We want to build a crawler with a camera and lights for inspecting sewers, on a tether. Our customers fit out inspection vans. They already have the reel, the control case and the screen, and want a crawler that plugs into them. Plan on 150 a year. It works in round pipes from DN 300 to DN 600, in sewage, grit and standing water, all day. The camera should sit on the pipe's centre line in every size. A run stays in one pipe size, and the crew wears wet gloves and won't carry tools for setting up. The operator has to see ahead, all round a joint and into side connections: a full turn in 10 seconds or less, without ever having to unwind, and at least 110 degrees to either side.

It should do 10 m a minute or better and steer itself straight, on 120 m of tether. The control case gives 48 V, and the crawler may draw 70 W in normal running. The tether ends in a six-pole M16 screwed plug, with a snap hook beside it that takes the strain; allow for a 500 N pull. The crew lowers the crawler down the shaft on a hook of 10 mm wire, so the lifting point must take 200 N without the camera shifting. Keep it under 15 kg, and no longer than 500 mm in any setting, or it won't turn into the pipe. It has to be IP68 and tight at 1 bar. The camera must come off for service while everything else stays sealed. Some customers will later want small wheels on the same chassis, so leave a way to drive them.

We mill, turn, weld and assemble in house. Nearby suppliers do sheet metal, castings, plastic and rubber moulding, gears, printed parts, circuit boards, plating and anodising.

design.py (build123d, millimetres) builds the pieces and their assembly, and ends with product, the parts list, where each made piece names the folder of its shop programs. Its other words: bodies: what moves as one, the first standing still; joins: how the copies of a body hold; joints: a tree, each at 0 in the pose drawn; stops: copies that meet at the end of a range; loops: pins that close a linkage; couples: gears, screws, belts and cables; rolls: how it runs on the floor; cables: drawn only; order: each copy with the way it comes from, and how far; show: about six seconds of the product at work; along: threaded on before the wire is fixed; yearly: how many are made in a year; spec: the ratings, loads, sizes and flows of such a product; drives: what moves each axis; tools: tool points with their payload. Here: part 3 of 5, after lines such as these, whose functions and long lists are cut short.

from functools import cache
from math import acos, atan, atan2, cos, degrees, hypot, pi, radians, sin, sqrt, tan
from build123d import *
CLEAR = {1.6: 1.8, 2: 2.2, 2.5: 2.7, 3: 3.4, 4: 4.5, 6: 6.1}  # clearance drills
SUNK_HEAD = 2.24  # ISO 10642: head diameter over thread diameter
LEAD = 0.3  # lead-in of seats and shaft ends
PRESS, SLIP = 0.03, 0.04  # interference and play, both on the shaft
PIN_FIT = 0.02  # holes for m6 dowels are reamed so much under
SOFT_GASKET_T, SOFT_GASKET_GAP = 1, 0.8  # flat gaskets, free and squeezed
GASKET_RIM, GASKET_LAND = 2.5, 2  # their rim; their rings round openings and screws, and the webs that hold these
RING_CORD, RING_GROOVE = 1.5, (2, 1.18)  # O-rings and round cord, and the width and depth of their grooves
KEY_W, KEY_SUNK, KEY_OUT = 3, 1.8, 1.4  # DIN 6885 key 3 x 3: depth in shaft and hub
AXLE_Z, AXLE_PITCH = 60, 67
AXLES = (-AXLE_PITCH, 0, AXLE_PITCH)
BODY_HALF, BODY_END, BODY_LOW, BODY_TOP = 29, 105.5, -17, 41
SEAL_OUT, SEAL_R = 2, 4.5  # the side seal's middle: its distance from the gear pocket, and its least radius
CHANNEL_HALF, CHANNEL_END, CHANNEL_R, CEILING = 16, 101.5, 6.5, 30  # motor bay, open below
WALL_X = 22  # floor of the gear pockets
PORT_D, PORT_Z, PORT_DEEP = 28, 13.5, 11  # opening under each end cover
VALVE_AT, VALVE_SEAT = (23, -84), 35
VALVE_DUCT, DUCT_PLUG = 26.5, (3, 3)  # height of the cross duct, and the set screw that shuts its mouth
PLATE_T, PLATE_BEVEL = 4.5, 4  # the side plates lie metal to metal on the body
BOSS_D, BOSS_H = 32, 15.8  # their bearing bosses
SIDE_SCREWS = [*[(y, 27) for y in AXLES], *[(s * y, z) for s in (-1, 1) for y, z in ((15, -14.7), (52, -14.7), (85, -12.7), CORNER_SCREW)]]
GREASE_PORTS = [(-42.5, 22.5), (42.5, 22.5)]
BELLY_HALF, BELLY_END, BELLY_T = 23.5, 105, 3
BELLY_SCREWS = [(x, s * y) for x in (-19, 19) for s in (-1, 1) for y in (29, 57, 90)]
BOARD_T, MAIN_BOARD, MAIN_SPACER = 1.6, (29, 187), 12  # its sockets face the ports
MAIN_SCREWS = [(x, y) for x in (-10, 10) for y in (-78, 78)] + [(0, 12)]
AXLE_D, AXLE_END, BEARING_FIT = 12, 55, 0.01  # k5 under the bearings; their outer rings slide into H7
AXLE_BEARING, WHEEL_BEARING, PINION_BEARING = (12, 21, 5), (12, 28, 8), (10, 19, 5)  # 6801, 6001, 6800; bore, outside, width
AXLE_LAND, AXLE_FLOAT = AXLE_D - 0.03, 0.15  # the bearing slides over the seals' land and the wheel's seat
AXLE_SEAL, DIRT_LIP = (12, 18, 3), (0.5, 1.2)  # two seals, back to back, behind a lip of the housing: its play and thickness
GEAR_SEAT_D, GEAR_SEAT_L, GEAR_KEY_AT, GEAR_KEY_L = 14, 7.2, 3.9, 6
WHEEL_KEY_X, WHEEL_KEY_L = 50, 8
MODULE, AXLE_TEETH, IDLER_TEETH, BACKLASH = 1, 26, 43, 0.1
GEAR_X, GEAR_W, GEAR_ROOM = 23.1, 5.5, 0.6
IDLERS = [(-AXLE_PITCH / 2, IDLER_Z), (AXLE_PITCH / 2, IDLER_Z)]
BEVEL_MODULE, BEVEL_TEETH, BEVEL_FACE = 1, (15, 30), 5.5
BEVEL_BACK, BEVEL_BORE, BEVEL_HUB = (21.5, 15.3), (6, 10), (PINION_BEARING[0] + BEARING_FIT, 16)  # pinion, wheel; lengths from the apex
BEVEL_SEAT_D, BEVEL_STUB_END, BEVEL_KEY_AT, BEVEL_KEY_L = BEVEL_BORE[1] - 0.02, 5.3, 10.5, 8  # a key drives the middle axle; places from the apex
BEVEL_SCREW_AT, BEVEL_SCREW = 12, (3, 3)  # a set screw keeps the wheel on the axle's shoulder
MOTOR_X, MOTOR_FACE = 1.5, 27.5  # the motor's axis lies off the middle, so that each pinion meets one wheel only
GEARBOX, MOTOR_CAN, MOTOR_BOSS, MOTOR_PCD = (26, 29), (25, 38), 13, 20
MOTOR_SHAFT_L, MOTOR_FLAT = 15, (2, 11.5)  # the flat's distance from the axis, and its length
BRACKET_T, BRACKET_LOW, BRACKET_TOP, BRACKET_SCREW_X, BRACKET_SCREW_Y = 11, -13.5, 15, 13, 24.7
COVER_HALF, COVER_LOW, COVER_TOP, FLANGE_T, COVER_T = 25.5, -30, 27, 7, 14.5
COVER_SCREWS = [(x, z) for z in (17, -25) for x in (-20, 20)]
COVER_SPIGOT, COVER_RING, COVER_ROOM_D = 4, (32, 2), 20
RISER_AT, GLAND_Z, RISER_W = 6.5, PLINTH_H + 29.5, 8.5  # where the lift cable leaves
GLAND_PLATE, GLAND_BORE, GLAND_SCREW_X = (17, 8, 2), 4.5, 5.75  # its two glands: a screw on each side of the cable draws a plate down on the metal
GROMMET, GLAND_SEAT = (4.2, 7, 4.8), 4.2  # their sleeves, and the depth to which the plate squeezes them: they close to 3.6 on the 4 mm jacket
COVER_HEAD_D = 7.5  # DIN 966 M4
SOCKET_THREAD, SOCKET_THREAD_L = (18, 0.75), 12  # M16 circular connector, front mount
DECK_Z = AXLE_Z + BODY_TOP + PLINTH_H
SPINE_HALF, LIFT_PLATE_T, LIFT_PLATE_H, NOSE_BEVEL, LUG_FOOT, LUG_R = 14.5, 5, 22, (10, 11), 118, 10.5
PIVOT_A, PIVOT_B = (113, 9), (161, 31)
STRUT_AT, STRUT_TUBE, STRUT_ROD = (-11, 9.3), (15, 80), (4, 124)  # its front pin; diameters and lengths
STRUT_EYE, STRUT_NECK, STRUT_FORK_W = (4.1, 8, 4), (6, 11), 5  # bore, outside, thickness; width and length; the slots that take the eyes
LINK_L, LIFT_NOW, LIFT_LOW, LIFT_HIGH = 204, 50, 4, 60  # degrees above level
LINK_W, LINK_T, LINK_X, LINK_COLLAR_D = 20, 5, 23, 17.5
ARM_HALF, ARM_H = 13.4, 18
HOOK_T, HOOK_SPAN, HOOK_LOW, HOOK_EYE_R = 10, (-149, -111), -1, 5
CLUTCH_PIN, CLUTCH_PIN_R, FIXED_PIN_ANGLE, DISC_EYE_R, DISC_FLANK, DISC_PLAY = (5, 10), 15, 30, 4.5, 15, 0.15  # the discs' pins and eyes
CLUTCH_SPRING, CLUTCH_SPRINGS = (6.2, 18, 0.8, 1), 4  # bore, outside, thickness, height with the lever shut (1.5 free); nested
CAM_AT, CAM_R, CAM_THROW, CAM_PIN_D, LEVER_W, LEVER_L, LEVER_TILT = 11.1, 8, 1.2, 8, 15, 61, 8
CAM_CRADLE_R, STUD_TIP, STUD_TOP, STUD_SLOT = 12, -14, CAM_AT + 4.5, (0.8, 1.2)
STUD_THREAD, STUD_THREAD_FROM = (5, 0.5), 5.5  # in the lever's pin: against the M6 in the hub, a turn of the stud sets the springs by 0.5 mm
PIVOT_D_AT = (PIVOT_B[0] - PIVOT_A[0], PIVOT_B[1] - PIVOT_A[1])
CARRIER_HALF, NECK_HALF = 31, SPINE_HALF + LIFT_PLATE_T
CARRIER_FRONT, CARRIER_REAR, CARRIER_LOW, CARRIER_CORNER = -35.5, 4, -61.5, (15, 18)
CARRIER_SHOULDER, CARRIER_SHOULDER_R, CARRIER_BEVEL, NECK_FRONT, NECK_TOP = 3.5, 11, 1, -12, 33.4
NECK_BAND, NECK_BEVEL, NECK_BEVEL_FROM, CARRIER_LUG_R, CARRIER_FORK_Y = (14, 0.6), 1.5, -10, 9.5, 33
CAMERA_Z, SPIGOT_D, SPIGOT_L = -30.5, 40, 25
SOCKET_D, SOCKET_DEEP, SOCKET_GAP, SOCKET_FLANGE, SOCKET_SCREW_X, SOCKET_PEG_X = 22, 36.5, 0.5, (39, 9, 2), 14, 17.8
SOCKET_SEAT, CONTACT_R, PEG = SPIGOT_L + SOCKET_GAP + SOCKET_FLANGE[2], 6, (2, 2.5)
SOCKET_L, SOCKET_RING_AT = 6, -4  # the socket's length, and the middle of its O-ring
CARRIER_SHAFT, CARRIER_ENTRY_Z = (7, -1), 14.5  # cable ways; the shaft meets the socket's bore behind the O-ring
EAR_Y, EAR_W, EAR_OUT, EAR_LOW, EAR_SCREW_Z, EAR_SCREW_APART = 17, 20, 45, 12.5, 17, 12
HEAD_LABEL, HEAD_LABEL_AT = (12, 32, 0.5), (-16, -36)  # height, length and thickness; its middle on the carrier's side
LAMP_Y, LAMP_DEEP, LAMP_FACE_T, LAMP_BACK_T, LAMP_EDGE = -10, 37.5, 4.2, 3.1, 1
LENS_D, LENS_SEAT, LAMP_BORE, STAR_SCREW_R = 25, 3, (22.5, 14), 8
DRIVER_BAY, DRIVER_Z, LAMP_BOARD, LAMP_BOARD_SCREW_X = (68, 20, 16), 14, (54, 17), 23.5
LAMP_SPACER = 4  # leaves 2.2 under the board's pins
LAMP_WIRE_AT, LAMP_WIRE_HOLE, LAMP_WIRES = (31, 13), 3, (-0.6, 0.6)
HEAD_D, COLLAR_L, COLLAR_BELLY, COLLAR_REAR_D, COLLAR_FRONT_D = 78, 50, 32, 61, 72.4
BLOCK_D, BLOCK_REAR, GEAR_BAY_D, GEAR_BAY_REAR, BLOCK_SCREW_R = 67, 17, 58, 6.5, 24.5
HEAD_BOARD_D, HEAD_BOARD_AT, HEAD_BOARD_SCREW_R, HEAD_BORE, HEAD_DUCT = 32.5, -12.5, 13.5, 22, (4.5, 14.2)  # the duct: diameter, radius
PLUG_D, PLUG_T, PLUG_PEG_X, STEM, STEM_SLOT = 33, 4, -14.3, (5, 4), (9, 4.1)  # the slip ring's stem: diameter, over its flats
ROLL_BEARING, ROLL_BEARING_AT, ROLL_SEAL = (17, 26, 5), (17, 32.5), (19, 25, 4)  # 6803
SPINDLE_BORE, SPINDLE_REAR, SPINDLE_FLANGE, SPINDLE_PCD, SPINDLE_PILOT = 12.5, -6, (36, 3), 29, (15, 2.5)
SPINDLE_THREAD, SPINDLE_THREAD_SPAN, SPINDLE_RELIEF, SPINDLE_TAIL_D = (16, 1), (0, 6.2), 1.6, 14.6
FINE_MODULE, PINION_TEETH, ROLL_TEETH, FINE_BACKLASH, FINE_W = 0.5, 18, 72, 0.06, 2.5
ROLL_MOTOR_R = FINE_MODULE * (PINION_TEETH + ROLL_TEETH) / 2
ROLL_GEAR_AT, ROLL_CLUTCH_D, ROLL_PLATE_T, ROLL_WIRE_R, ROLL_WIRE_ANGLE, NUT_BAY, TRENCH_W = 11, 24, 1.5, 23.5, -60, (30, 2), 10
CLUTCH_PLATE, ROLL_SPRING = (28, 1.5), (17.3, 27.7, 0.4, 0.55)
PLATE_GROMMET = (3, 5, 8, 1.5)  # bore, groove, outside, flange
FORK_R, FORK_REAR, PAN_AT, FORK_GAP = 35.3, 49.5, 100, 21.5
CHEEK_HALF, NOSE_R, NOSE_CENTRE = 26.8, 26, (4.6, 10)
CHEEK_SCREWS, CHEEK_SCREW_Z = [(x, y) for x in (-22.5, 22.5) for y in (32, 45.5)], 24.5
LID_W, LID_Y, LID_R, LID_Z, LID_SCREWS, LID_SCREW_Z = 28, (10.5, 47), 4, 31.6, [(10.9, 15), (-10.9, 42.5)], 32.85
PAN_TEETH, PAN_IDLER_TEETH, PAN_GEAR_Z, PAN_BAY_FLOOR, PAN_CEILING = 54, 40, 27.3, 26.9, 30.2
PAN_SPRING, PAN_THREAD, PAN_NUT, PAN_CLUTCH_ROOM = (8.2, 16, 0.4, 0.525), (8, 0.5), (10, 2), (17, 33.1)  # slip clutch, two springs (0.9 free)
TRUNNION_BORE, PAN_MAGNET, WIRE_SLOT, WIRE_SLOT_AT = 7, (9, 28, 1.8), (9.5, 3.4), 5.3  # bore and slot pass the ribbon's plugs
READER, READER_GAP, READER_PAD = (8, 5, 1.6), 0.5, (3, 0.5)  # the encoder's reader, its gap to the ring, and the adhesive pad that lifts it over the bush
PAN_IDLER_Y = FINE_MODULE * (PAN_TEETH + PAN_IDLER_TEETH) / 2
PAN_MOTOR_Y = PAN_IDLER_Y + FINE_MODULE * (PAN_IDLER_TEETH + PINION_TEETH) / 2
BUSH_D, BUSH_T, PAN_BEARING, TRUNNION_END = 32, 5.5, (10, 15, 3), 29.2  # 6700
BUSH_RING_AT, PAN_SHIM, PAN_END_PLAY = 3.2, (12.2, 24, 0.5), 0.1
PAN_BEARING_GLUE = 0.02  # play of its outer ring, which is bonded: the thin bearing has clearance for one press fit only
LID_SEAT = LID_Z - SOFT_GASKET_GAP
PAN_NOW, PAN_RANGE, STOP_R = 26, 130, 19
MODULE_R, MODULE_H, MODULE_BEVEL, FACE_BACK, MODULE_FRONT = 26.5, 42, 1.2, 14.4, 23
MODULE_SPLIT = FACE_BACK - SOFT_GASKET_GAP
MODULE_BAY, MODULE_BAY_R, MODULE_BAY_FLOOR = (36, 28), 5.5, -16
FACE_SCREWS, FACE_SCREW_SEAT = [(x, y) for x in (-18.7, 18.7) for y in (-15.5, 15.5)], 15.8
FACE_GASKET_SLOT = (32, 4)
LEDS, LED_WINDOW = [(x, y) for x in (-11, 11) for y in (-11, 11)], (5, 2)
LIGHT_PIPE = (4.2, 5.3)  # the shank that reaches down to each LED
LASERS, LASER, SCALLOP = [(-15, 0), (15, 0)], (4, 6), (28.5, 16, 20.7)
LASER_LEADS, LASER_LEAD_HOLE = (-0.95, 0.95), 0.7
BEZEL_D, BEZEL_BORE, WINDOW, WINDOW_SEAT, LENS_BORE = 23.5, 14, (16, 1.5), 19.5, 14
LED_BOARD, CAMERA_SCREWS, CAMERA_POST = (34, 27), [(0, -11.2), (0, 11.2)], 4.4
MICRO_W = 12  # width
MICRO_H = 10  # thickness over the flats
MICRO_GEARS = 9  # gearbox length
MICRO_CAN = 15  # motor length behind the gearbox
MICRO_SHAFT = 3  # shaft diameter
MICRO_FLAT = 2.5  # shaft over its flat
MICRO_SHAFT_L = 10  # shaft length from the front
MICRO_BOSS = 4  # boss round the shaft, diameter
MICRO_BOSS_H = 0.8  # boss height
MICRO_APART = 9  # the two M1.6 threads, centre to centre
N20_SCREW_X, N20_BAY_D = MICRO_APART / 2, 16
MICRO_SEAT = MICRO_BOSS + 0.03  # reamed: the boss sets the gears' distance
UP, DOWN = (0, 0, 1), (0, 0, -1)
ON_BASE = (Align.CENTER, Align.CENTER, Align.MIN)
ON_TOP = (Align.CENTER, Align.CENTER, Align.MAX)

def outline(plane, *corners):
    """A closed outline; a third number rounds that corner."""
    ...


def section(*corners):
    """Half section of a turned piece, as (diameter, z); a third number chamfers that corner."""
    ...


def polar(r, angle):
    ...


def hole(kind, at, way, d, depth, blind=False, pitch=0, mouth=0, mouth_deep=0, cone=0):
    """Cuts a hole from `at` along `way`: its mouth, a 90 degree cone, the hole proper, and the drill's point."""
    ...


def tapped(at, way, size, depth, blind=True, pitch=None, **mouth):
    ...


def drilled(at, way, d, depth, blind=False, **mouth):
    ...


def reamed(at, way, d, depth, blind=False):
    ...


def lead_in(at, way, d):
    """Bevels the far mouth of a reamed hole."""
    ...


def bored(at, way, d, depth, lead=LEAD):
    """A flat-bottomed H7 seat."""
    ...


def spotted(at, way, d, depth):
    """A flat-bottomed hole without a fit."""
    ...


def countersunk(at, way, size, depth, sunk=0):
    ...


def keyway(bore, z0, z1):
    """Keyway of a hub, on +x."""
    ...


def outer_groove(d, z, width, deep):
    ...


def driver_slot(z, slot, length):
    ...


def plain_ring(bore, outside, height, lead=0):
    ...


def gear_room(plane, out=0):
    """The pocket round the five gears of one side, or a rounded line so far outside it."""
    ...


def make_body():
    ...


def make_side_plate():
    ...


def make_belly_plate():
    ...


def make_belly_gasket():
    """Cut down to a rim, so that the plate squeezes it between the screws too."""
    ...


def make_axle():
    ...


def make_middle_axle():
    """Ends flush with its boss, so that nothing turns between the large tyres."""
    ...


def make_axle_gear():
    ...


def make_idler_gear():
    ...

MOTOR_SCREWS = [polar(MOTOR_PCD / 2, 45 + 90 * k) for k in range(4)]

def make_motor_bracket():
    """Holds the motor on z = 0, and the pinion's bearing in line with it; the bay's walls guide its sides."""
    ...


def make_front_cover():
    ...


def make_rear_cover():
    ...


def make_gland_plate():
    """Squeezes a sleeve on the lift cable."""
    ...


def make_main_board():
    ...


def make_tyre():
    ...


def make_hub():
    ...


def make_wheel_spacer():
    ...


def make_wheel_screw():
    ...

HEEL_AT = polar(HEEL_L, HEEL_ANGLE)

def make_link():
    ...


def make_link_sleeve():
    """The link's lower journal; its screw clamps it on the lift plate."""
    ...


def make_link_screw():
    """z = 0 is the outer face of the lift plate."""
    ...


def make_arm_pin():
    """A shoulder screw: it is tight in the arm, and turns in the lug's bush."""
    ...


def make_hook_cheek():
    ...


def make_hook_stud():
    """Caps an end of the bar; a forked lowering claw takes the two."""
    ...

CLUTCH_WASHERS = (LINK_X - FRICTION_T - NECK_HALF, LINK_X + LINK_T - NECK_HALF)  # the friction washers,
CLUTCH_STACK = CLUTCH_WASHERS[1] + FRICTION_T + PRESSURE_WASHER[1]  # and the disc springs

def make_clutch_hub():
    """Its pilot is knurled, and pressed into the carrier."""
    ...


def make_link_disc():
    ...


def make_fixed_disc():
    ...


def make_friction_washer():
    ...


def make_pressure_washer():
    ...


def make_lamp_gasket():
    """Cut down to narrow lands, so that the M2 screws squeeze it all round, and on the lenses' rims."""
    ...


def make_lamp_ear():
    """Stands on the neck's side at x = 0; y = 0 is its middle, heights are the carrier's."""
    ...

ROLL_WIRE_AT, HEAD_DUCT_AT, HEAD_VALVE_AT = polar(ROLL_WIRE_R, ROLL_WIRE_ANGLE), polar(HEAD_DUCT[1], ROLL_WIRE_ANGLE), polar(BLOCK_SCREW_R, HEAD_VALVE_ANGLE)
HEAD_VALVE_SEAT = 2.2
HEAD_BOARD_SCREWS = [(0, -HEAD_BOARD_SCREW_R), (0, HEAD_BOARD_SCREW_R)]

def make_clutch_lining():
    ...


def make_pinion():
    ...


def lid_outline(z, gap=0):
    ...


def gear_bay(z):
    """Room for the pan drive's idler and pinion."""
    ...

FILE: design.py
def make_cheek():
    with BuildPart() as nose:
        with BuildSketch(Plane.XZ):
            with Locations(NOSE_CENTRE):
                Circle(NOSE_R)
            with Locations((NOSE_CENTRE[0], FORK_GAP)):
                Rectangle(CHEEK_HALF - NOSE_CENTRE[0], NOSE_R, align=Align.MIN, mode=Mode.INTERSECT)
            with Locations((0, FORK_GAP)):
                Rectangle(NOSE_CENTRE[0], NOSE_CENTRE[1] + NOSE_R - FORK_GAP, align=Align.MIN)
        revolve(axis=Axis.Z, revolution_arc=-180)
        with Locations((0, 0, FORK_GAP)):
            Box(2 * CHEEK_HALF, FORK_REAR, NOSE_R, align=(Align.CENTER, Align.MIN, Align.MIN))
    with BuildPart() as cheek:
        Cylinder(FORK_R, 3 * FORK_REAR, rotation=(90, 0, 0))
        add(nose.part, mode=Mode.INTERSECT)
        extrude(lid_outline(LID_SEAT), FORK_R - LID_SEAT, mode=Mode.SUBTRACT)
        extrude(gear_bay(PAN_BAY_FLOOR), LID_SEAT - PAN_BAY_FLOOR, mode=Mode.SUBTRACT)
        bored((0, 0, FORK_GAP), UP, BUSH_D, BUSH_T)
        with Locations((0, 0, FORK_GAP)):
            Cylinder(FINE_MODULE * (PAN_TEETH + 2) / 2 + 0.5, PAN_CEILING - FORK_GAP, align=ON_BASE, mode=Mode.SUBTRACT)
            Cylinder(PAN_CLUTCH_ROOM[0] / 2, PAN_CLUTCH_ROOM[1] - FORK_GAP, align=ON_BASE, mode=Mode.SUBTRACT)
        with BuildSketch(Plane.XY.offset(FORK_GAP)):  # the leads pass here in the lower cheek
            with Locations((0, PAN_MOTOR_Y - WIRE_SLOT_AT)):
                SlotOverall(*WIRE_SLOT)
        extrude(amount=PAN_BAY_FLOOR - FORK_GAP, mode=Mode.SUBTRACT)
        with BuildSketch(Plane.XY.offset(FORK_GAP)):  # the stop pin runs here
            with BuildLine() as track:
                CenterArc((0, 0), STOP_R, -90 - PAN_RANGE - 1, 2 * PAN_RANGE + 2)
            SlotArc(track.edges()[0], 2.6)
        extrude(amount=2, mode=Mode.SUBTRACT)
        floor = PAN_BAY_FLOOR - FORK_GAP
        reamed((0, PAN_IDLER_Y, PAN_BAY_FLOOR), DOWN, 3 - PIN_FIT, 3.9, blind=True)
        reamed((0, PAN_MOTOR_Y, FORK_GAP), UP, MICRO_SEAT, floor)
        for s in (-1, 1):
            drilled((s * N20_SCREW_X, PAN_MOTOR_Y, PAN_BAY_FLOOR), DOWN, CLEAR[1.6], floor, mouth=3.3, mouth_deep=floor - 3.6)
        for x, y in CHEEK_SCREWS:
            countersunk((x, y, FORK_R - 4), DOWN, 2.5, FORK_R - 4 - FORK_GAP, sunk=FORK_R - 4 - CHEEK_SCREW_Z)
        for x, y in LID_SCREWS:
            tapped((x, y, LID_SEAT), DOWN, 2, 4.9)
    return cheek.part


def make_cheek_lid():
    with BuildPart() as lid:
        extrude(lid_outline(LID_Z, 0.15), FORK_R)
        Cylinder(FORK_R, 3 * FORK_REAR, rotation=(90, 0, 0), mode=Mode.INTERSECT)
        spotted((0, PAN_MOTOR_Y, LID_Z), UP, 4, 0.5)  # clears the motor's shaft
        for x, y in LID_SCREWS:
            countersunk((x, y, FORK_R), DOWN, 2, FORK_R - LID_Z, sunk=FORK_R - LID_SCREW_Z)
    return lid.part


def make_lid_gasket():
    """A narrow land round the gear bay, with room to bulge, so that the lid's two screws squeeze it all round."""
    with BuildPart() as gasket:
        with BuildSketch():
            add(gear_bay(0))
            offset(amount=GASKET_LAND)
            with Locations(*LID_SCREWS):
                Circle(CLEAR[2] / 2 + GASKET_LAND)
            add(gear_bay(0), mode=Mode.SUBTRACT)
            with Locations(*LID_SCREWS):
                Circle(CLEAR[2] / 2, mode=Mode.SUBTRACT)
        extrude(amount=SOFT_GASKET_T)
    return gasket.part


def make_trunnion_bush():
    seat, shaft, bore = BUSH_T - PAN_BEARING[2], PAN_BEARING[0], PAN_BEARING[1] + PAN_BEARING_GLUE
    with BuildPart() as bush:
        revolve(section((shaft + 2.5, PAN_END_PLAY), (BUSH_D - SLIP, PAN_END_PLAY), (BUSH_D - SLIP, BUSH_T, LEAD), (bore, BUSH_T, LEAD), (bore, seat), (13.4, seat), (13.4, seat - 0.3),
                        (shaft + 0.2, seat - 0.3), (shaft + 0.2, 1.6), (shaft + 2.5, 1.6)), Axis.Z)
        outer_groove(BUSH_D - SLIP, BUSH_RING_AT, *RING_GROOVE)
    return bush.part


def trunnion(bore, *outer_end):
    """z as in the fork. Its foot is bonded and sealed in the housing."""
    foot, journal = PAN_BEARING[0] - SLIP, PAN_BEARING[0] + BEARING_FIT
    wall, low = MODULE_H / 2, MODULE_BAY[1] / 2 + 1
    with BuildPart() as pin:
        revolve(section((bore, low), (foot, low, LEAD), (foot, wall), (12, wall), (12, wall + 0.4), (journal, wall + 0.4), (journal, PAN_GEAR_Z, 0.2), *outer_end), Axis.Z)
    return pin.part


def make_trunnion():
    """The lower one: it passes the ribbon, and carries the encoder's ring."""
    seat = PAN_MAGNET[0] - SLIP
    return trunnion(TRUNNION_BORE, (seat, PAN_GEAR_Z), (seat, TRUNNION_END, 0.2), (TRUNNION_BORE, TRUNNION_END, LEAD))


PAN_THREAD_SPAN = (PAN_GEAR_Z + FINE_W + 0.1, PAN_CLUTCH_ROOM[1] - 0.2)


def make_drive_trunnion():
    """The upper one: springs press the pan gear on its shoulder, and that is the slip clutch."""
    d, end = PAN_THREAD[0], PAN_THREAD_SPAN[1]
    return trunnion(0, (d, PAN_GEAR_Z), (d, end, LEAD), (0, end))


# ---- Pan module
def module_slice(z0, z1):
    """The module's drum between two depths."""
    Cylinder(MODULE_R, MODULE_H, rotation=(90, 0, 0))
    with Locations((0, 0, z0)):
        Box(HEAD_D, HEAD_D, z1 - z0, align=ON_BASE, mode=Mode.INTERSECT)


def make_pan_housing():
    with BuildPart() as housing:
        module_slice(-MODULE_R - 1, MODULE_SPLIT)
        chamfer(housing.edges().filter_by(GeomType.CIRCLE), MODULE_BEVEL)
        with BuildSketch(Plane.XY.offset(MODULE_BAY_FLOOR)):
            RectangleRounded(*MODULE_BAY, MODULE_BAY_R)
        extrude(amount=2 * MODULE_R, mode=Mode.SUBTRACT)
        reamed((0, MODULE_H / 2, 0), (0, -1, 0), PAN_BEARING[0], MODULE_H)
        lead_in((0, -MODULE_H / 2, 0), (0, 1, 0), PAN_BEARING[0])
        for x, y in FACE_SCREWS:
            tapped((x, y, MODULE_SPLIT), DOWN, 1.6, 5.2)
    return housing.part


def make_pan_face():
    back, bezel_seat = FACE_BACK, WINDOW_SEAT + WINDOW[1]
    with BuildPart() as face:
        module_slice(back, MODULE_FRONT)
        with Locations((-SCALLOP[0], 0, SCALLOP[2]), (SCALLOP[0], 0, SCALLOP[2])):
            Cylinder(SCALLOP[1], 5, align=ON_BASE, mode=Mode.SUBTRACT)
        with Locations((0, 0, MODULE_FRONT)):
            Cylinder(BEZEL_D / 2, MODULE_FRONT - bezel_seat, align=ON_TOP, mode=Mode.SUBTRACT)
            Cylinder(WINDOW[0] / 2 + 0.1, MODULE_FRONT - WINDOW_SEAT, align=ON_TOP, mode=Mode.SUBTRACT)
        deep = MODULE_FRONT - back
        drilled((0, 0, MODULE_FRONT), DOWN, LENS_BORE, deep)
        for x, y in LEDS:
            drilled((x, y, MODULE_FRONT), DOWN, LED_WINDOW[0] - 0.4, deep, mouth=LED_WINDOW[0] + 0.1, mouth_deep=LED_WINDOW[1] + 0.3)
        for x, y in LASERS:
            drilled((x, y, back), UP, LASER[0] + 0.1, deep)
        for x, y in FACE_SCREWS:
            drilled((x, y, MODULE_FRONT), DOWN, CLEAR[1.6], deep, mouth=3.4, mouth_deep=MODULE_FRONT - FACE_SCREW_SEAT)
        for x, y in CAMERA_SCREWS:
            tapped((x, y, back), UP, 1.6, 4.2)
        hole("ream", (0, -MODULE_H / 2, STOP_R), (0, 1, 0), 2.03, 5.2, blind=True)
    return face.part


def make_face_gasket():
    """Two slots cut its wide lands down to a rim, so that the M1.6 screws squeeze it."""
    with BuildPart() as gasket:
        with BuildSketch():
            Rectangle(2 * sqrt(MODULE_R ** 2 - FACE_BACK ** 2), MODULE_H)
            with GridLocations(0, MODULE_H - 2 * GASKET_RIM - FACE_GASKET_SLOT[1], 1, 2):
                SlotOverall(*FACE_GASKET_SLOT, mode=Mode.SUBTRACT)
            Circle(LENS_BORE / 2, mode=Mode.SUBTRACT)
            with Locations(*LEDS, *LASERS):
                Circle(LED_WINDOW[0] / 2 - 0.2, mode=Mode.SUBTRACT)
            with Locations(*FACE_SCREWS, *CAMERA_SCREWS):
                Circle(CLEAR[1.6] / 2, mode=Mode.SUBTRACT)
        extrude(amount=SOFT_GASKET_T)
    return gasket.part


def make_bezel():
    with BuildPart() as bezel:
        revolve(section((BEZEL_BORE, 0), (BEZEL_D - 0.06, 0), (BEZEL_D - 0.06, 2.3, 0.3), (BEZEL_D - 3, 2.3), (BEZEL_BORE, 0.6)), Axis.Z)
    return bezel.part


def make_led_board():
    with BuildPart() as board:
        with BuildSketch():
            RectangleRounded(*LED_BOARD, MODULE_BAY_R - 0.5)
            Circle(LENS_BORE / 2, mode=Mode.SUBTRACT)
            with Locations(*CAMERA_SCREWS):
                Circle(CLEAR[1.6] / 2, mode=Mode.SUBTRACT)
            with Locations(*[(x, y + lead) for x, y in LASERS for lead in LASER_LEADS]):
                Circle(LASER_LEAD_HOLE / 2, mode=Mode.SUBTRACT)
        extrude(amount=BOARD_T)
    return board.part


# ---- Bought parts
def socket_key(z, across, deep):
    with BuildSketch(Plane.XY.offset(z)) as sketch:
        RegularPolygon(across / 2, 6, major_radius=False)
    extrude(sketch.sketch, -deep, mode=Mode.SUBTRACT)


def cross_recess(z, d):
    with Locations((0, 0, z)):
        for turn in (0, 90):
            Box(1.05 * d, 0.2 * d, 0.45 * d, rotation=(0, 0, turn), align=ON_TOP, mode=Mode.SUBTRACT)


KEY_ACROSS = {1.6: 1.5, 2: 1.5, 2.5: 2, 3: 2.5, 4: 3}
CAP_HEAD = {1.6: 3, 2: 3.8, 2.5: 4.5, 3: 5.5, 4: 7}


@cache
def cap_screw(d, length):  # ISO 4762
    with BuildPart() as screw:
        revolve(section((0, -length), (d, -length, 0.12 * d), (d, 0), (CAP_HEAD[d], 0), (CAP_HEAD[d], d, 0.08 * d), (0, d)), Axis.Z)
        socket_key(d, KEY_ACROSS[d], 0.55 * d)
    return screw.part


@cache
def sunk_screw(d, length):  # ISO 10642
    with BuildPart() as screw:
        revolve(section((0, -length), (d, -length, 0.1 * d), (d, -0.62 * d), (SUNK_HEAD * d, 0), (0, 0)), Axis.Z)
        socket_key(0, 0.65 * d, 0.44 * d)
    return screw.part


@cache
def raised_screw(length):  # DIN 966 M4
    with BuildPart() as screw:
        revolve(section((0, -length), (4, -length, 0.4), (4, 2 - COVER_HEAD_D / 2), (COVER_HEAD_D, 0), (COVER_HEAD_D - 0.4, 0.4), (4.6, 1), (0, 1)), Axis.Z)
        cross_recess(1, 4)
    return screw.part

@cache
def pan_screw(d, length):  # ISO 7045
    head, high = {1.6: (3.2, 1.3), 2: (4, 1.6), 3: (5.6, 2.4)}[d]
    with BuildPart() as screw:
        revolve(section((0, -length), (d, -length, 0.12 * d), (d, 0), (head, 0), (head, 0.45 * high), (0.6 * head, high), (0, high)), Axis.Z)
        cross_recess(high, d)
    return screw.part


@cache
def button_screw(length):  # ISO 7380 M3
    with BuildPart() as screw:
        revolve(section((0, -length), (3, -length, 0.36), (3, 0), (5.7, 0), (5.7, 0.25), (5.2, 0.66), (2.9, 1.65), (0, 1.65)), Axis.Z)
        socket_key(1.65, 2, 1.1)
    return screw.part


def set_screw(d, length):  # ISO 4026
    with BuildPart() as screw:
        revolve(section((0, -length), (d, -length, 0.12 * d), (d, 0), (0, 0)), Axis.Z)
        socket_key(0, d / 2, 0.6 * d)
    return screw.part


@cache
def dowel(d, length):  # ISO 2338, ISO 8734
    with BuildPart() as pin:
        revolve(section((0, 0), (d, 0, 0.1 * d), (d, length, 0.1 * d), (0, length)), Axis.Z)
    return pin.part


def parallel_key(length):
    """Lies along z; x = 0 is its underside."""
    with BuildPart() as key:
        with BuildSketch(Plane.YZ):
            SlotOverall(length, KEY_W, rotation=90)
        extrude(amount=KEY_W)
    return key.part


@cache
def inner_ring(bore, outside, width):
    return plain_ring(bore, bore + 0.32 * (outside - bore), width)


@cache
def outer_ring(bore, outside, width):
    """With its balls and shields."""
    race, rim = bore + 0.32 * (outside - bore) + 0.1, outside - 0.3 * (outside - bore)
    with BuildPart() as ring:
        revolve(section((race, 0.3), (rim, 0.3), (rim, 0), (outside, 0), (outside, width), (rim, width), (rim, width - 0.3), (race, width - 0.3)), Axis.Z)
    return ring.part


def lip_seal(bore, outside, width):
    """It holds a pressure on its open side, at z = width."""
    room = outside - bore
    with BuildPart() as seal:
        revolve(section((bore + 0.25 * room, 0), (outside, 0, 0.3), (outside, width), (outside - 0.25 * room, width), (outside - 0.25 * room, 0.3 * width), (bore + 0.45 * room, 0.3 * width),
                        (bore + 0.45 * room, 0.9 * width), (bore + 0.2 * room, 0.9 * width), (bore, 0.7 * width)), Axis.Z)
    return seal.part


@cache
def o_ring(bore, cord):
    with BuildPart() as ring:
        Torus((bore + cord) / 2, cord / 2)
    return ring.part


def make_side_seal():
    """Round cord, as it lies in its groove."""
    path = gear_room(Plane.XY, SEAL_OUT).wire()
    with BuildPart() as seal:
        with BuildSketch(Plane(path @ 0, z_dir=path % 0)):
            Circle(RING_CORD / 2)
        sweep(path=path)
    return seal.part


@cache
def flanged_bush(bore, outside, length, flange):
    """The flange stands on z = 0."""
    with BuildPart() as bush:
        revolve(section((bore, 1, 0.3), (flange, 1), (flange, 0), (outside, 0), (outside, 1 - length, 0.3), (bore, 1 - length)), Axis.Z)
    return bush.part


@cache
def disc_spring(bore, outside, thick, high):
    """As fitted: the outer edge stands on z = 0."""
    with BuildPart() as disc:
        revolve(section((outside, 0), (outside, thick), (bore, high), (bore, high - thick)), Axis.Z)
    return disc.part


def bevel_gear(k):
    """Pinion (0) or wheel (1); the apex is the origin, and one tooth lies on -x."""
    teeth, m = BEVEL_TEETH[k], BEVEL_MODULE
    cone = atan(teeth / BEVEL_TEETH[1 - k])
    length, virtual = m * teeth / 2 / sin(cone), m * teeth / 2 / cos(cone)
    small = 1 - BEVEL_FACE / length
    spot = lambda up, f=1: (f * (length * sin(cone) + up * cos(cone)), f * (length * cos(cone) - up * sin(cone)))

    def flank(up):
        r, base = virtual + up, virtual * cos(radians(20))
        a = acos(min(base / r, 1))
        half = (pi * m / 2 - 0.12) / (2 * virtual) + tan(radians(20)) - radians(20) - tan(a) + a
        return r * sin(half), r * cos(half) - virtual

    side = [flank(up * m) for up in (-1.6, -0.55, 0, 0.5, 0.95)]
    points = [(-w, up) for w, up in side] + side[::-1]
    ends = [Face(Wire.make_polygon([(-spot(up, f)[0], f * w, spot(up, f)[1]) for w, up in points])) for f in (1, small)]
    with BuildPart() as tooth:
        loft(ends, ruled=True)
    (r0, z0), (r1, z1), (r2, z2) = spot(-1.25 * m, small * 0.99), spot(-1.25 * m, 1.01), spot(-2.2 * m, 1.01)
    hub, bore, back = BEVEL_HUB[k], BEVEL_BORE[k], BEVEL_BACK[k]
    shoulder = [(hub, z2)] if k else [(2 * r2, back - PINION_BEARING[2]), (hub, back - PINION_BEARING[2])]
    with BuildPart() as gear:
        revolve(section((0, z0), (2 * r0, z0), (2 * r1, z1), (2 * r2, z2), *shoulder, (hub, back, LEAD), (0, back)), Axis.Z)
        with PolarLocations(0, teeth):
            add(tooth.part)
        with BuildSketch():
            Circle(bore / 2)
            if not k:  # the pinion has a D bore
                with Locations((0, MOTOR_FLAT[0] + SLIP / 2)):
                    Rectangle(bore, bore, align=(Align.CENTER, Align.MIN), mode=Mode.SUBTRACT)
        extrude(amount=back, mode=Mode.SUBTRACT)
        if k:
            keyway(bore, 0, back)
            tapped((0, -hub / 2, BEVEL_SCREW_AT), (0, 1, 0), BEVEL_SCREW[0], hub / 2, blind=False)
    return gear.part


def make_drive_motor():
    end = -GEARBOX[1] - MOTOR_CAN[1]
    with BuildPart() as motor:
        revolve(section((BEVEL_BORE[0] + 0.02, -8), (BEVEL_BORE[0] + 0.02, 2), (MOTOR_BOSS - 0.02, 2), (MOTOR_BOSS - 0.02, 0), (GEARBOX[0], 0, 0.4), (GEARBOX[0], -GEARBOX[1], 0.4), (MOTOR_CAN[0], -GEARBOX[1]),
                        (MOTOR_CAN[0], end, 0.6), (0, end), (0, -8)), Axis.Z)
        with Locations(*MOTOR_SCREWS):
            Cylinder(1.5, 5.5, align=ON_TOP, mode=Mode.SUBTRACT)
        with Locations((-4, 7, end), (4, 7, end)):
            Box(2, 0.5, 2, align=ON_TOP)  # terminals
    return motor.part


def make_drive_shaft():
    d = BEVEL_BORE[0] - SLIP
    with BuildPart() as shaft:
        revolve(section((0, -7.9), (d, -7.9), (d, MOTOR_SHAFT_L, LEAD), (0, MOTOR_SHAFT_L)), Axis.Z)
        with Locations((0, MOTOR_FLAT[0], MOTOR_SHAFT_L)):
            Box(d, d, MOTOR_FLAT[1], align=(Align.CENTER, Align.MIN, Align.MAX), mode=Mode.SUBTRACT)
    return shaft.part


def make_micro_motor():
    end = -MICRO_GEARS - MICRO_CAN
    with BuildPart() as motor:
        Box(MICRO_W, MICRO_H, 1.5, align=ON_TOP)  # front plate
        with Locations((0, 0, -MICRO_GEARS + 1)):
            Box(MICRO_W, MICRO_H, 1, align=ON_TOP)
        with Locations((MICRO_W / 2 - 1.1, 1.1 - MICRO_H / 2, -0.5), (1.1 - MICRO_W / 2, MICRO_H / 2 - 1.1, -0.5)):
            Cylinder(1, MICRO_GEARS - 1, align=ON_TOP)  # posts between the plates
        with Locations((-1.8, -1.8, 0.8 - MICRO_GEARS)):
            Cylinder(2.9, 3.2, align=ON_BASE)  # a middle gear
        Cylinder(MICRO_BOSS / 2, MICRO_BOSS_H, align=ON_BASE)
        Cylinder(MICRO_SHAFT / 2 + 0.03, 4, mode=Mode.SUBTRACT)
        with Locations((-MICRO_APART / 2, 0, 0), (MICRO_APART / 2, 0, 0)):
            Cylinder(0.8, 4, mode=Mode.SUBTRACT)
        with BuildSketch(Plane.XY.offset(-MICRO_GEARS)):
            Circle(MICRO_W / 2)
            Rectangle(MICRO_W + 1, MICRO_H, mode=Mode.INTERSECT)
        extrude(amount=-MICRO_CAN)
        with Locations((0, 0, end)):
            Cylinder(2.5, 1, align=ON_TOP)  # rear bearing
        with Locations((-4, 0, end), (4, 0, end)):
            Box(0.4, 1.8, 3, align=ON_TOP)  # terminals
    return motor.part


def make_micro_shaft():
    with BuildPart() as shaft:
        with Locations((0, 0, -4.5)):
            Cylinder(MICRO_SHAFT / 2, MICRO_SHAFT_L + 4.5, align=ON_BASE)
        with Locations((0, MICRO_FLAT - MICRO_SHAFT / 2, MICRO_BOSS_H + 0.2)):
            Box(MICRO_SHAFT, MICRO_SHAFT, MICRO_SHAFT_L, align=(Align.CENTER, Align.MIN, Align.MIN), mode=Mode.SUBTRACT)
        with BuildSketch(Plane.XY.offset(-4.5)):
            Circle(3.3)
            with PolarLocations(3.5, 22):
                Rectangle(0.9, 0.5)  # teeth of the last gear
        extrude(amount=2.8)
    return shaft.part


def make_tether_socket():
    d, end = SOCKET_THREAD[0], -SOCKET_THREAD_L
    with BuildPart() as socket:
        revolve(section((0, end), (d, end, 0.6), (d, 0), (21, 0), (21, 2, 0.4), (16, 2), (16, 9, 0.5), (13.6, 9), (13.6, 1), (11.6, 1), (11.6, 8), (0, 8)), Axis.Z)
        with Locations((0, 0), *[polar(3.5, 45 * k) for k in range(5)]):
            Cylinder(0.75, 16, mode=Mode.SUBTRACT)
            with Locations((0, 0, end)):
                Cylinder(0.9, 4, align=ON_TOP)  # solder cups
    return socket.part


def make_fill_valve():
    with BuildPart() as valve:
        revolve(section((0, -5), (4, -5, 0.4), (4, 0), (6, 0), (6, 2, 0.3), (0, 2)), Axis.Z)
        socket_key(2, 2.5, 1.6)
    return valve.part


def make_lever():
    """Cam lever, shut; z = 0 is the underside of its seat, and the handle points to +y."""
    centre = CAM_AT - CAM_THROW
    with BuildPart() as lever:
        extrude(outline(Plane.YZ, (0, centre + CAM_R), (5, centre), (14, centre + 4.5, 12), (LEVER_L, centre + 2), (LEVER_L, centre + 5.5), (22, centre + CAM_R, 60)), LEVER_W / 2, both=True)
        fillet(lever.edges().filter_by(Axis.Z).group_by(Axis.Y)[-1], LEVER_W / 2 - 1)
        with Locations((0, 0, centre)):
            Cylinder(CAM_R, LEVER_W, rotation=(0, 90, 0))
            with Locations((0, -3, 0)):
                Box(6.6, 2 * CAM_R + 2, 3 * CAM_R, mode=Mode.SUBTRACT)
        with Locations((0, 0, CAM_AT)):
            Cylinder(CAM_PIN_D / 2 + 0.03, LEVER_W, rotation=(0, 90, 0), mode=Mode.SUBTRACT)
    return lever.part


def make_lever_stud():
    """Turned by its slot while the lever is held aft: from no play with the lever shut, one turn more gives the springs their squeeze."""
    d = STUD_THREAD[0]
    with BuildPart() as stud:
        revolve(section((0, STUD_TIP), (6, STUD_TIP, 0.6), (6, STUD_THREAD_FROM, LEAD), (d, STUD_THREAD_FROM), (d, STUD_TOP, LEAD), (0, STUD_TOP)), Axis.Z)
        driver_slot(STUD_TOP, STUD_SLOT, d)
    return stud.part


def make_lever_pin():
    with BuildPart() as pin:
        with Locations((0, 0, CAM_AT)):
            Cylinder(CAM_PIN_D / 2, LEVER_W, rotation=(0, 90, 0))
            Cylinder(STUD_THREAD[0] / 2, CAM_PIN_D, mode=Mode.SUBTRACT)
    return pin.part


def make_lever_seat():
    with BuildPart() as seat:
        revolve(section((6.2, 0), (18, 0), (18, 4.5, 0.5), (6.2, 4.5)), Axis.Z)
        with Locations((0, 0, CAM_AT - CAM_THROW - CAM_R + CAM_CRADLE_R)):
            Cylinder(CAM_CRADLE_R, 2 * LEVER_W, rotation=(0, 90, 0), mode=Mode.SUBTRACT)
    return seat.part


def strut_eye():
    """Its pin lies along x, and its neck along z."""
    bore, outside, thick = STRUT_EYE
    Box(thick, *STRUT_NECK, align=ON_BASE)
    Cylinder(outside / 2, thick, rotation=(0, 90, 0))
    Cylinder(bore / 2, thick, rotation=(0, 90, 0), mode=Mode.SUBTRACT)


def make_strut_tube():
    d, bore, start, end = STRUT_TUBE[0], STRUT_ROD[0] + 0.1, STRUT_NECK[1], STRUT_NECK[1] + STRUT_TUBE[1]
    with BuildPart() as tube:
        strut_eye()
        revolve(section((0, start), (d, start, 1.5), (d, end, 1.5), (bore, end), (bore, start + 6), (0, start + 6)), Axis.Z)
    return tube.part


def make_strut_rod():
    with BuildPart() as rod:
        strut_eye()
        with Locations((0, 0, STRUT_NECK[1])):
            Cylinder(STRUT_ROD[0] / 2, STRUT_ROD[1], align=ON_BASE)
    return rod.part


def make_head_label():
    with BuildPart() as label:
        with BuildSketch():
            RectangleRounded(*HEAD_LABEL[:2], 1)
        extrude(amount=HEAD_LABEL[2])
    return label.part


def make_wire_seal():
    with BuildPart() as seal:
        Cylinder(LAMP_WIRE_HOLE / 2 + 0.2, 4, align=ON_BASE)
        with Locations(*[(0, y) for y in LAMP_WIRES]):
            Cylinder(0.4, 4, align=ON_BASE, mode=Mode.SUBTRACT)
    return seal.part


def make_plate_grommet():
    """The plate lies under z = 0."""
    bore, groove, outside, flange = PLATE_GROMMET
    with BuildPart() as grommet:
        with Locations((0, 0, flange / 2), (0, 0, -ROLL_PLATE_T - flange / 2)):
            Cylinder(outside / 2, flange)
        fillet(grommet.edges(), 0.4 * flange)
        Cylinder(groove / 2, ROLL_PLATE_T, align=ON_TOP)
        with Locations((0, 0, flange)):
            Cylinder(bore / 2, ROLL_PLATE_T + 2 * flange, align=ON_TOP, mode=Mode.SUBTRACT)
        fillet(grommet.edges().filter_by(GeomType.CIRCLE).filter_by(lambda e: abs(e.radius - bore / 2) < 0.01), 0.2 * flange)
    return grommet.part


def make_led_star():
    with BuildPart() as star:
        Cylinder(10, BOARD_T, align=ON_BASE)
        with Locations((0, -STAR_SCREW_R), (0, STAR_SCREW_R)):
            Cylinder(CLEAR[2] / 2, 2 * BOARD_T, mode=Mode.SUBTRACT)
        with Locations((0, 0, BOARD_T)):
            Box(3.5, 3.5, 0.7, align=ON_BASE)
            Cylinder(1.5, 1.8, align=ON_BASE)
    return star.part


def make_reflector():
    """Hangs by its rim, which stands on z = 0."""
    low = LENS_SEAT + BOARD_T + 0.2 - LAMP_BORE[1]
    with BuildPart() as reflector:
        revolve(section((6, low), (7.6, low), (15, low + 3.6), (19.6, low + 6.6), (22, 0), (LENS_D, 0), (LENS_D, 1), (21.4, 1), (18.2, low + 6.9), (13.8, low + 4)), Axis.Z)
    return reflector.part


def make_lamp_lens():
    with BuildPart() as lens:
        with BuildSketch(Plane.XZ):
            with BuildLine():
                Polyline((0, 4.2), (0, 0), (LENS_D / 2, 0), (LENS_D / 2, 2), (11, 2))
                TangentArc((0, 4.2), (11, 2), tangent=(1, 0))
            make_face()
        revolve(axis=Axis.Z)
    return lens.part


@cache
def disc(d, thick):
    with BuildPart() as part:
        Cylinder(d / 2, thick, align=ON_BASE)
    return part.part


def make_laser():
    with BuildPart() as laser:
        Cylinder(LASER[0] / 2, LASER[1], align=ON_BASE)
        with Locations(*[(0, lead) for lead in LASER_LEADS]):
            Cylinder(0.25, 3, align=ON_TOP)
    return laser.part


def make_light_pipe():
    """Hangs by its head, which stands on z = 0; air round the shank keeps the light in."""
    with BuildPart() as pipe:
        Cylinder(LED_WINDOW[0] / 2, LED_WINDOW[1], align=ON_BASE)
        Cylinder(LIGHT_PIPE[0] / 2, LIGHT_PIPE[1], align=ON_TOP)
    return pipe.part


def make_camera_plug():
    """Sealed insert with eight pins and a key; z = 0 is its outer face. It stands on the head board, and its peg clocks it in the collar."""
    d, legs = PLUG_D - SLIP, SPIGOT_L + HEAD_BOARD_AT - BOARD_T - PLUG_T
    with BuildPart() as plug:
        revolve(section((0, 0), (d, 0), (d, PLUG_T, LEAD), (0, PLUG_T)), Axis.Z)
        outer_groove(d, PLUG_T / 2, *RING_GROOVE)
        with Locations((PLUG_PEG_X, 0, PLUG_T)):
            Cylinder(1.5, legs, align=ON_BASE)
            Cylinder((PEG[0] - SLIP) / 2, legs + BOARD_T + PEG[1], align=ON_BASE)
        with Locations(*[(x, y, PLUG_T) for x, y in HEAD_BOARD_SCREWS]):
            Cylinder(2.2, legs, align=ON_BASE)
            Cylinder(CLEAR[2] / 2, 2 * legs, mode=Mode.SUBTRACT)
        with PolarLocations(CONTACT_R, 8):
            Cylinder(0.5, 4, align=ON_TOP)
        with Locations((0, 2.5)):
            Cylinder(1, 4.5, align=ON_TOP)
    return plug.part


def make_camera_socket():
    """z = 0 is its outer face. Its flange lies on the floor of the carrier's bore, clocked by a peg; an O-ring seals it in its seat."""
    d, (length, width, thick) = SOCKET_D - SLIP, SOCKET_FLANGE
    with BuildPart() as socket:
        with BuildSketch():
            SlotOverall(length, width)
        extrude(amount=-thick)
        revolve(section((0, 0), (d, 0), (d, -SOCKET_L, LEAD), (0, -SOCKET_L)), Axis.Z)
        outer_groove(d, SOCKET_RING_AT, *RING_GROOVE)
        with Locations((SOCKET_PEG_X, 0, -thick)):
            Cylinder((PEG[0] - SLIP) / 2, PEG[1], align=ON_TOP)
        for s in (-1, 1):
            countersunk((s * SOCKET_SCREW_X, 0, 0), DOWN, 2, thick)
        for k in range(8):  # funnels lead the pins in
            drilled((*polar(CONTACT_R, 45 * k), 0), DOWN, 1.04, 4.5, cone=2)
        drilled((0, 2.5, 0), DOWN, 2.2, 5, cone=3.2)
    return socket.part


def make_slip_ring():
    with BuildPart() as capsule:
        revolve(section((5.06, 0), (SPINDLE_BORE - 0.06, 0), (SPINDLE_BORE - 0.06, 20), (0, 20), (0, 12), (5.06, 12)), Axis.Z)
    return capsule.part


def make_slip_ring_stem():
    """z = 0 is its free end."""
    d, flats = STEM
    with BuildPart() as stem:
        Cylinder(d / 2, SPINDLE_REAR + 12 - HEAD_BOARD_AT + BOARD_T + 0.4, align=ON_BASE)
        with Locations((0, -(flats + d) / 2), (0, (flats + d) / 2)):
            Box(d, d, BOARD_T + 2, align=ON_BASE, mode=Mode.SUBTRACT)
    return stem.part


def make_pan_nut():
    with BuildPart() as nut:
        with BuildSketch():
            RegularPolygon(PAN_NUT[0] / 2, 6, major_radius=False)
            Circle(PAN_THREAD[0] / 2, mode=Mode.SUBTRACT)
        extrude(amount=PAN_NUT[1])
    return nut.part


def make_ribbon_connector():
    """A mated pair; the leads leave it along x."""
    with BuildPart() as connector:
        Box(9, 7, 2.9, align=ON_BASE)
    return connector.part


def make_round_nut():
    with BuildPart() as nut:
        add(plain_ring(SPINDLE_THREAD[0], 20, 4))
        with Locations((-9.5, 0, 0), (9.5, 0, 0)):
            Box(1.6, 1.6, 1.2, align=ON_BASE, mode=Mode.SUBTRACT)
    return nut.part


def make_pan_reader():
    """Reads with its edge at y = 0; its pad lies under the other edge."""
    with BuildPart() as reader:
        with Locations((0, READER[1] - READER_PAD[0] / 2, 0)):
            Box(READER[0], *READER_PAD, align=ON_BASE)
        with Locations((0, READER[1] / 2, READER_PAD[1])):
            Box(*READER, align=ON_BASE)
    return reader.part


def make_camera():
    """Board camera with a focusing motor; z = 0 is the face of its two posts."""
    with BuildPart() as camera:
        with Locations((0, 0, -CAMERA_POST)):
            Box(22, 18, 20, align=ON_TOP)
            Cylinder(6.8, CAMERA_POST + 1.5, align=ON_BASE)
        with Locations(*[(x, y, 0) for x, y in CAMERA_SCREWS]):
            Cylinder(2, CAMERA_POST, align=ON_TOP)
            Cylinder(CLEAR[1.6] / 2, CAMERA_POST, align=ON_TOP, mode=Mode.SUBTRACT)
        with Locations((0, 0, -CAMERA_POST)):
            Box(6, 20, 1.5, align=ON_BASE)
        with Locations((0, 0, 2)):
            Cylinder(6.03, 13, align=ON_TOP, mode=Mode.SUBTRACT)
    return camera.part


def make_camera_lens():
    with BuildPart() as lens:
        revolve(section((0, -9), (12, -9), (12, 5.8), (9, 5.8), (5, 4.6), (0, 5)), Axis.Z)
    return lens.part


# ---- Where things stand
FLIP = Rot(0, 180, 0)
BODY = Pos(0, AXLE_PITCH, AXLE_Z)
SIDES = [BODY, BODY * Rot(0, 0, 180)]  # the right side is the left one turned round
ENDS = [side * Pos(0, -BODY_END, PORT_Z) * Rot(90, 0, 0) for side in SIDES]
BELLY = BODY * Pos(0, 0, BODY_LOW - SOFT_GASKET_GAP - BELLY_T)
MAIN = BODY * Pos(0, 0, CEILING - MAIN_SPACER - BOARD_T)
SOFT_SQUEEZE = (SOFT_GASKET_GAP - SOFT_GASKET_T) / 2


def across(frame, x, y=0, z=0, turn=0):
    """A frame whose z points to the left of the given one, and whose x points to its rear."""
    return frame * Pos(x, y, z) * Plane.YZ.location * Rot(0, 0, turn)


def outward(frame, x, y=0, z=0):
    """A frame on each side, left then right, whose z points outward."""
    return [frame * Pos(s * x, y, z) * Rot(0, 90 * s, 0) for s in (1, -1)]


def meshed(turn, teeth, mate, toward):
    """How the mate stands, which lies in the direction `toward` from a gear that stands at `turn`."""
    return (toward + 180 + 180 / mate - (turn - toward) * teeth / mate) % (360 / mate)


IDLER_TURNS = [meshed(0, AXLE_TEETH, IDLER_TEETH, degrees(atan2(z, y))) for y, z in IDLERS]
END_TURNS = [meshed(turn, IDLER_TEETH, AXLE_TEETH, degrees(atan2(-z, y))) - 360 / AXLE_TEETH for turn, (y, z) in zip(IDLER_TURNS, IDLERS)]
SHAFTS = [across(side, WALL_X, y, 0, turn) for side in SIDES for y, turn in zip(AXLES, (END_TURNS[0], 0, END_TURNS[1]))]
END_SHAFTS, MIDDLE_SHAFTS = [SHAFTS[k] for k in (0, 2, 3, 5)], [SHAFTS[1], SHAFTS[4]]
WHEELS = [shaft * Pos(0, 0, AXLE_END - WALL_X) for shaft in END_SHAFTS]  # left front, left rear, right rear, right front
WHEEL_SPOTS = [across(side, AXLE_END, y) for side in SIDES for y in AXLES[::2]]
TREAD_TURNS = (6, 15, 2, 14)
IDLER_SPOTS = [across(side, GEAR_X, y, z, turn) for side in SIDES for (y, z), turn in zip(IDLERS, IDLER_TURNS)]
PLATES = [across(side, BODY_HALF) for side in SIDES]
BEVEL_WHEELS = [across(side, MOTOR_X) for side in SIDES]
BEVEL_PINIONS = [side * Pos(MOTOR_X, 0, 0) * Rot(90, 0, 0) for side in SIDES]
MOTORS = [pinion * Pos(0, 0, MOTOR_FACE) * FLIP for pinion in BEVEL_PINIONS]
PINION_BEARINGS = [motor * Pos(0, 0, BRACKET_T - PINION_BEARING[2]) for motor in MOTORS]
AXLE_SEALS = [plate * Pos(y, 0, BOSS_H - DIRT_LIP[1] - AXLE_SEAL[2]) for plate in PLATES for y in AXLES]  # between the backs of each pair

DECK = Pos(0, 0, DECK_Z)
LINK_RISE = polar(LINK_L, 180 - LIFT_NOW)
CARRIER = DECK * Pos(0, PIVOT_A[0] + LINK_RISE[0], PIVOT_A[1] + LINK_RISE[1])
ARM = DECK * Pos(0, *PIVOT_B) * Rot(-LIFT_NOW, 0, 0)
LINKS = [across(DECK, x, *PIVOT_A, 180 - LIFT_NOW) for x in (LINK_X, -LINK_X - LINK_T)]
HEEL = ARM * Pos(0, *HEEL_AT)
STRUT_SPAN = HEEL.position - (DECK * Pos(0, *STRUT_AT)).position
STRUT = DECK * Pos(0, *STRUT_AT) * Rot(degrees(atan2(STRUT_SPAN.Z, STRUT_SPAN.Y)) - 90, 0, 0)
HOOK_CHEEKS = [across(ARM, x) for x in (ARM_HALF, -ARM_HALF - HOOK_T)]
GLANDS = [ENDS[0] * Pos(0, GLAND_Z, RISER_AT) * Rot(-90, 0, 0), CARRIER * Pos(0, CARRIER_FORK_Y, CARRIER_ENTRY_Z) * Rot(-90, 0, 0)]
CLUTCHES = outward(CARRIER, NECK_HALF)
LINK_EYES, FIXED_EYES = ([clutch * Rot(0, 0, s * angle) for s, clutch in zip((1, -1), CLUTCHES)] for angle in (-LIFT_NOW, FIXED_PIN_ANGLE))
CLUTCH_PIN_ENDS = ((LINK_EYES, CLUTCH_WASHERS[1]), (FIXED_EYES, LINK_X - NECK_HALF - 0.4))  # flush with the link's outer face, and short of its inner one
LEVERS = [clutch * Pos(0, 0, CLUTCH_STACK + (CLUTCH_SPRINGS - 1) * CLUTCH_SPRING[2] + CLUTCH_SPRING[3]) * Rot(0, 0, s * LEVER_TILT) for s, clutch in zip((1, -1), CLUTCHES)]
EARS = [CARRIER * Pos(0, EAR_Y, 0) * Rot(0, 0, turn) * Pos(NECK_HALF, 0, 0) for turn in (0, 180)]
LAMP = CARRIER * Pos(0, LAMP_Y, NECK_TOP) * Rot(90, 0, 0)
LAMP_REAR = LAMP * Pos(0, 0, -LAMP_DEEP) * FLIP
DRIVER = LAMP_REAR * Pos(0, DRIVER_Z, LAMP_SPACER - DRIVER_BAY[2])

HEAD = CARRIER * Pos(0, CARRIER_FRONT, CAMERA_Z) * Rot(90, 0, 0)
HEAD_BOARD = HEAD * Pos(0, 0, HEAD_BOARD_AT) * FLIP
PLUG, SOCKET = HEAD * Pos(0, 0, -SPIGOT_L), HEAD * Pos(0, 0, -SPIGOT_L - SOCKET_GAP)
ROLL_MOTOR = HEAD * Pos(0, -ROLL_MOTOR_R, BLOCK_REAR) * FLIP
FORK = CARRIER * Pos(0, CARRIER_FRONT - PAN_AT, CAMERA_Z)
CHEEKS = [FORK, FORK * FLIP]
RIBBON_JOINT = CHEEKS[1] * Pos(0, PAN_IDLER_Y + 2.5, PAN_BAY_FLOOR)
PAN_MOTOR = FORK * Pos(0, PAN_MOTOR_Y, FORK_GAP)
PAN_IDLER_TURN = meshed(0, PAN_TEETH, PAN_IDLER_TEETH, 90)
PAN = FORK * Rot(0, 0, PAN_NOW) * Rot(90, 0, 0)
CAMERA = PAN * Pos(0, 0, MODULE_SPLIT - BOARD_T)
ROLL_SHAFT = ROLL_MOTOR * Rot(0, 0, -meshed(0, ROLL_TEETH, PINION_TEETH, 270))
PAN_SHAFT = PAN_MOTOR * Rot(0, 0, meshed(PAN_IDLER_TURN, PAN_IDLER_TEETH, PINION_TEETH, 90))
LININGS_AT = (ROLL_GEAR_AT + FINE_W, ROLL_GEAR_AT - 0.5)
CLUTCH_PLATE_AT = LININGS_AT[1] - CLUTCH_PLATE[1]
SHIM_AT = CLUTCH_PLATE_AT - ROLL_SPRING[3] - 1
ARM_PIVOTS = outward(DECK, SPINE_HALF, *PIVOT_B) + outward(CARRIER, SPINE_HALF, *PIVOT_D_AT)  # on the inner faces of the four lugs

if __name__ == "__main__":
    side_plate, side_seal, end_axle, middle_axle = make_side_plate(), make_side_seal(), make_axle(), make_middle_axle()
    axle_gear, idler_gear, bracket = make_axle_gear(), make_idler_gear(), make_motor_bracket()
    tyre, hub, wheel_spacer, wheel_screw = make_tyre(), make_hub(), make_wheel_spacer(), make_wheel_screw()
    link, link_sleeve, link_screw, arm_pin, hook_cheek = make_link(), make_link_sleeve(), make_link_screw(), make_arm_pin(), make_hook_cheek()
    hook_stud, gland_plate, fill_valve, light_pipe, head_label = make_hook_stud(), make_gland_plate(), make_fill_valve(), make_light_pipe(), make_head_label()
    clutch_hub, friction_washer, pressure_washer, ear = make_clutch_hub(), make_friction_washer(), make_pressure_washer(), make_lamp_ear()
    lamp_gasket, lid_gasket, wire_seal, lining, pinion = make_lamp_gasket(), make_lid_gasket(), make_wire_seal(), make_clutch_lining(), make_pinion()
    cheek, lid, trunnion_bush = make_cheek(), make_cheek_lid(), make_trunnion_bush()
    motor, motor_shaft, bevel_pinion, bevel_wheel = make_drive_motor(), make_drive_shaft(), bevel_gear(0), bevel_gear(1)
    micro_motor, micro_shaft = make_micro_motor(), make_micro_shaft()
    lever, lever_stud, lever_pin, lever_seat = make_lever(), make_lever_stud(), make_lever_pin(), make_lever_seat()
    link_disc, fixed_disc = make_link_disc(), make_fixed_disc()
    star, reflector, lamp_lens, laser = make_led_star(), make_reflector(), make_lamp_lens(), make_laser()
    m3x8, m3x10, m2x6, m2x8, m2x10, m25x8 = (sunk_screw(*size) for size in ((3, 8), (3, 10), (2, 6), (2, 8), (2, 10), (2.5, 8)))
    axle_seal, roll_seal = lip_seal(AXLE_LAND, *AXLE_SEAL[1:]), lip_seal(*ROLL_SEAL)
    gear_key, wheel_key, bevel_key = parallel_key(GEAR_KEY_L), parallel_key(WHEEL_KEY_L), parallel_key(BEVEL_KEY_L)
    assembly = Compound(children=[
        BODY * make_body(),  # Body-1
        *[plate * side_plate for plate in PLATES],  # Side plate
        *[plate * Pos(0, 0, -RING_GROOVE[1] / 2) * side_seal for plate in PLATES],  # Side seal
        PLATES[0] * Pos(VALVE_AT[1], VALVE_DUCT, -0.2) * set_screw(*DUCT_PLUG),  # Duct plug-1
        *[plate * Pos(y, z, PLATE_T) * m3x10 for plate in PLATES for y, z in SIDE_SCREWS],  # Side screw
        *[plate * Pos(y, z, PLATE_T) * plain_ring(3.2, 7, 0.5) for plate in PLATES for y, z in GREASE_PORTS],  # Plug washer
        *[plate * Pos(y, z, PLATE_T + 0.5) * button_screw(4) for plate in PLATES for y, z in GREASE_PORTS],  # Grease plug
        BELLY * make_belly_plate(),  # Belly plate-1

        BELLY * Pos(0, 0, BELLY_T + SOFT_SQUEEZE) * make_belly_gasket(),  # Belly gasket-1
        *[BELLY * Pos(x, y, 0) * FLIP * m3x8 for x, y in BELLY_SCREWS],  # Belly screw
        ENDS[0] * make_front_cover(),  # Front cover-1
        ENDS[1] * make_rear_cover(),  # Rear cover-1
        *[end * Pos(0, 0, 0.4 * COVER_RING[1]) * o_ring(*COVER_RING) for end in ENDS],  # Cover O-ring
        *[end * Pos(x, y, COVER_T) * raised_screw(22) for end, spots in zip(ENDS, (COVER_SCREWS[:2], COVER_SCREWS[2:])) for x, y in spots],  # Long cover screw
        *[end * Pos(x, y, FLANGE_T) * raised_screw(14) for end, spots in zip(ENDS, (COVER_SCREWS[2:], COVER_SCREWS[:2])) for x, y in spots],  # Cover screw
        ENDS[1] * Pos(0, 0, COVER_T) * make_tether_socket(),  # Tether socket-1
        *[spot * fill_valve for spot in (BODY * Pos(*VALVE_AT, VALVE_SEAT), HEAD * Pos(*HEAD_VALVE_AT, HEAD_VALVE_SEAT) * FLIP)],  # Fill valve
        *[spot * Pos(0, 0, -GLAND_SEAT) * plain_ring(*GROMMET, LEAD) for spot in GLANDS],  # Cable seal
        *[spot * gland_plate for spot in GLANDS],  # Gland plate
        *[spot * Pos(s * GLAND_SCREW_X, 0, GLAND_PLATE[2]) * cap_screw(2, 6) for spot in GLANDS for s in (-1, 1)],  # Gland plate screw
        MAIN * make_main_board(),  # Main board-1
        *[MAIN * Pos(x, y, BOARD_T) * plain_ring(CLEAR[2.5], 5, MAIN_SPACER) for x, y in MAIN_SCREWS],  # Main board spacer
        *[MAIN * Pos(x, y, 0) * FLIP * cap_screw(2.5, 20) for x, y in MAIN_SCREWS],  # Main board screw

        *[shaft * end_axle for shaft in END_SHAFTS],  # Axle
        *[shaft * middle_axle for shaft in MIDDLE_SHAFTS],  # Middle axle
        *[shaft * Pos(0, 0, GEAR_X - WALL_X) * axle_gear for shaft in SHAFTS],  # Axle gear
        *[shaft * Pos(GEAR_SEAT_D / 2 - KEY_SUNK, 0, GEAR_KEY_AT) * gear_key for shaft in SHAFTS],  # Gear key
        *[shaft * Pos(AXLE_D / 2 - KEY_SUNK, 0, WHEEL_KEY_X - WALL_X) * wheel_key for shaft in END_SHAFTS],  # Wheel key
        *[shaft * Pos(0, 0, -AXLE_BEARING[2]) * inner_ring(*AXLE_BEARING) for shaft in SHAFTS],  # Axle bearing inner
        *[shaft * Pos(0, 0, -AXLE_BEARING[2]) * outer_ring(*AXLE_BEARING) for shaft in SHAFTS],  # Axle bearing outer
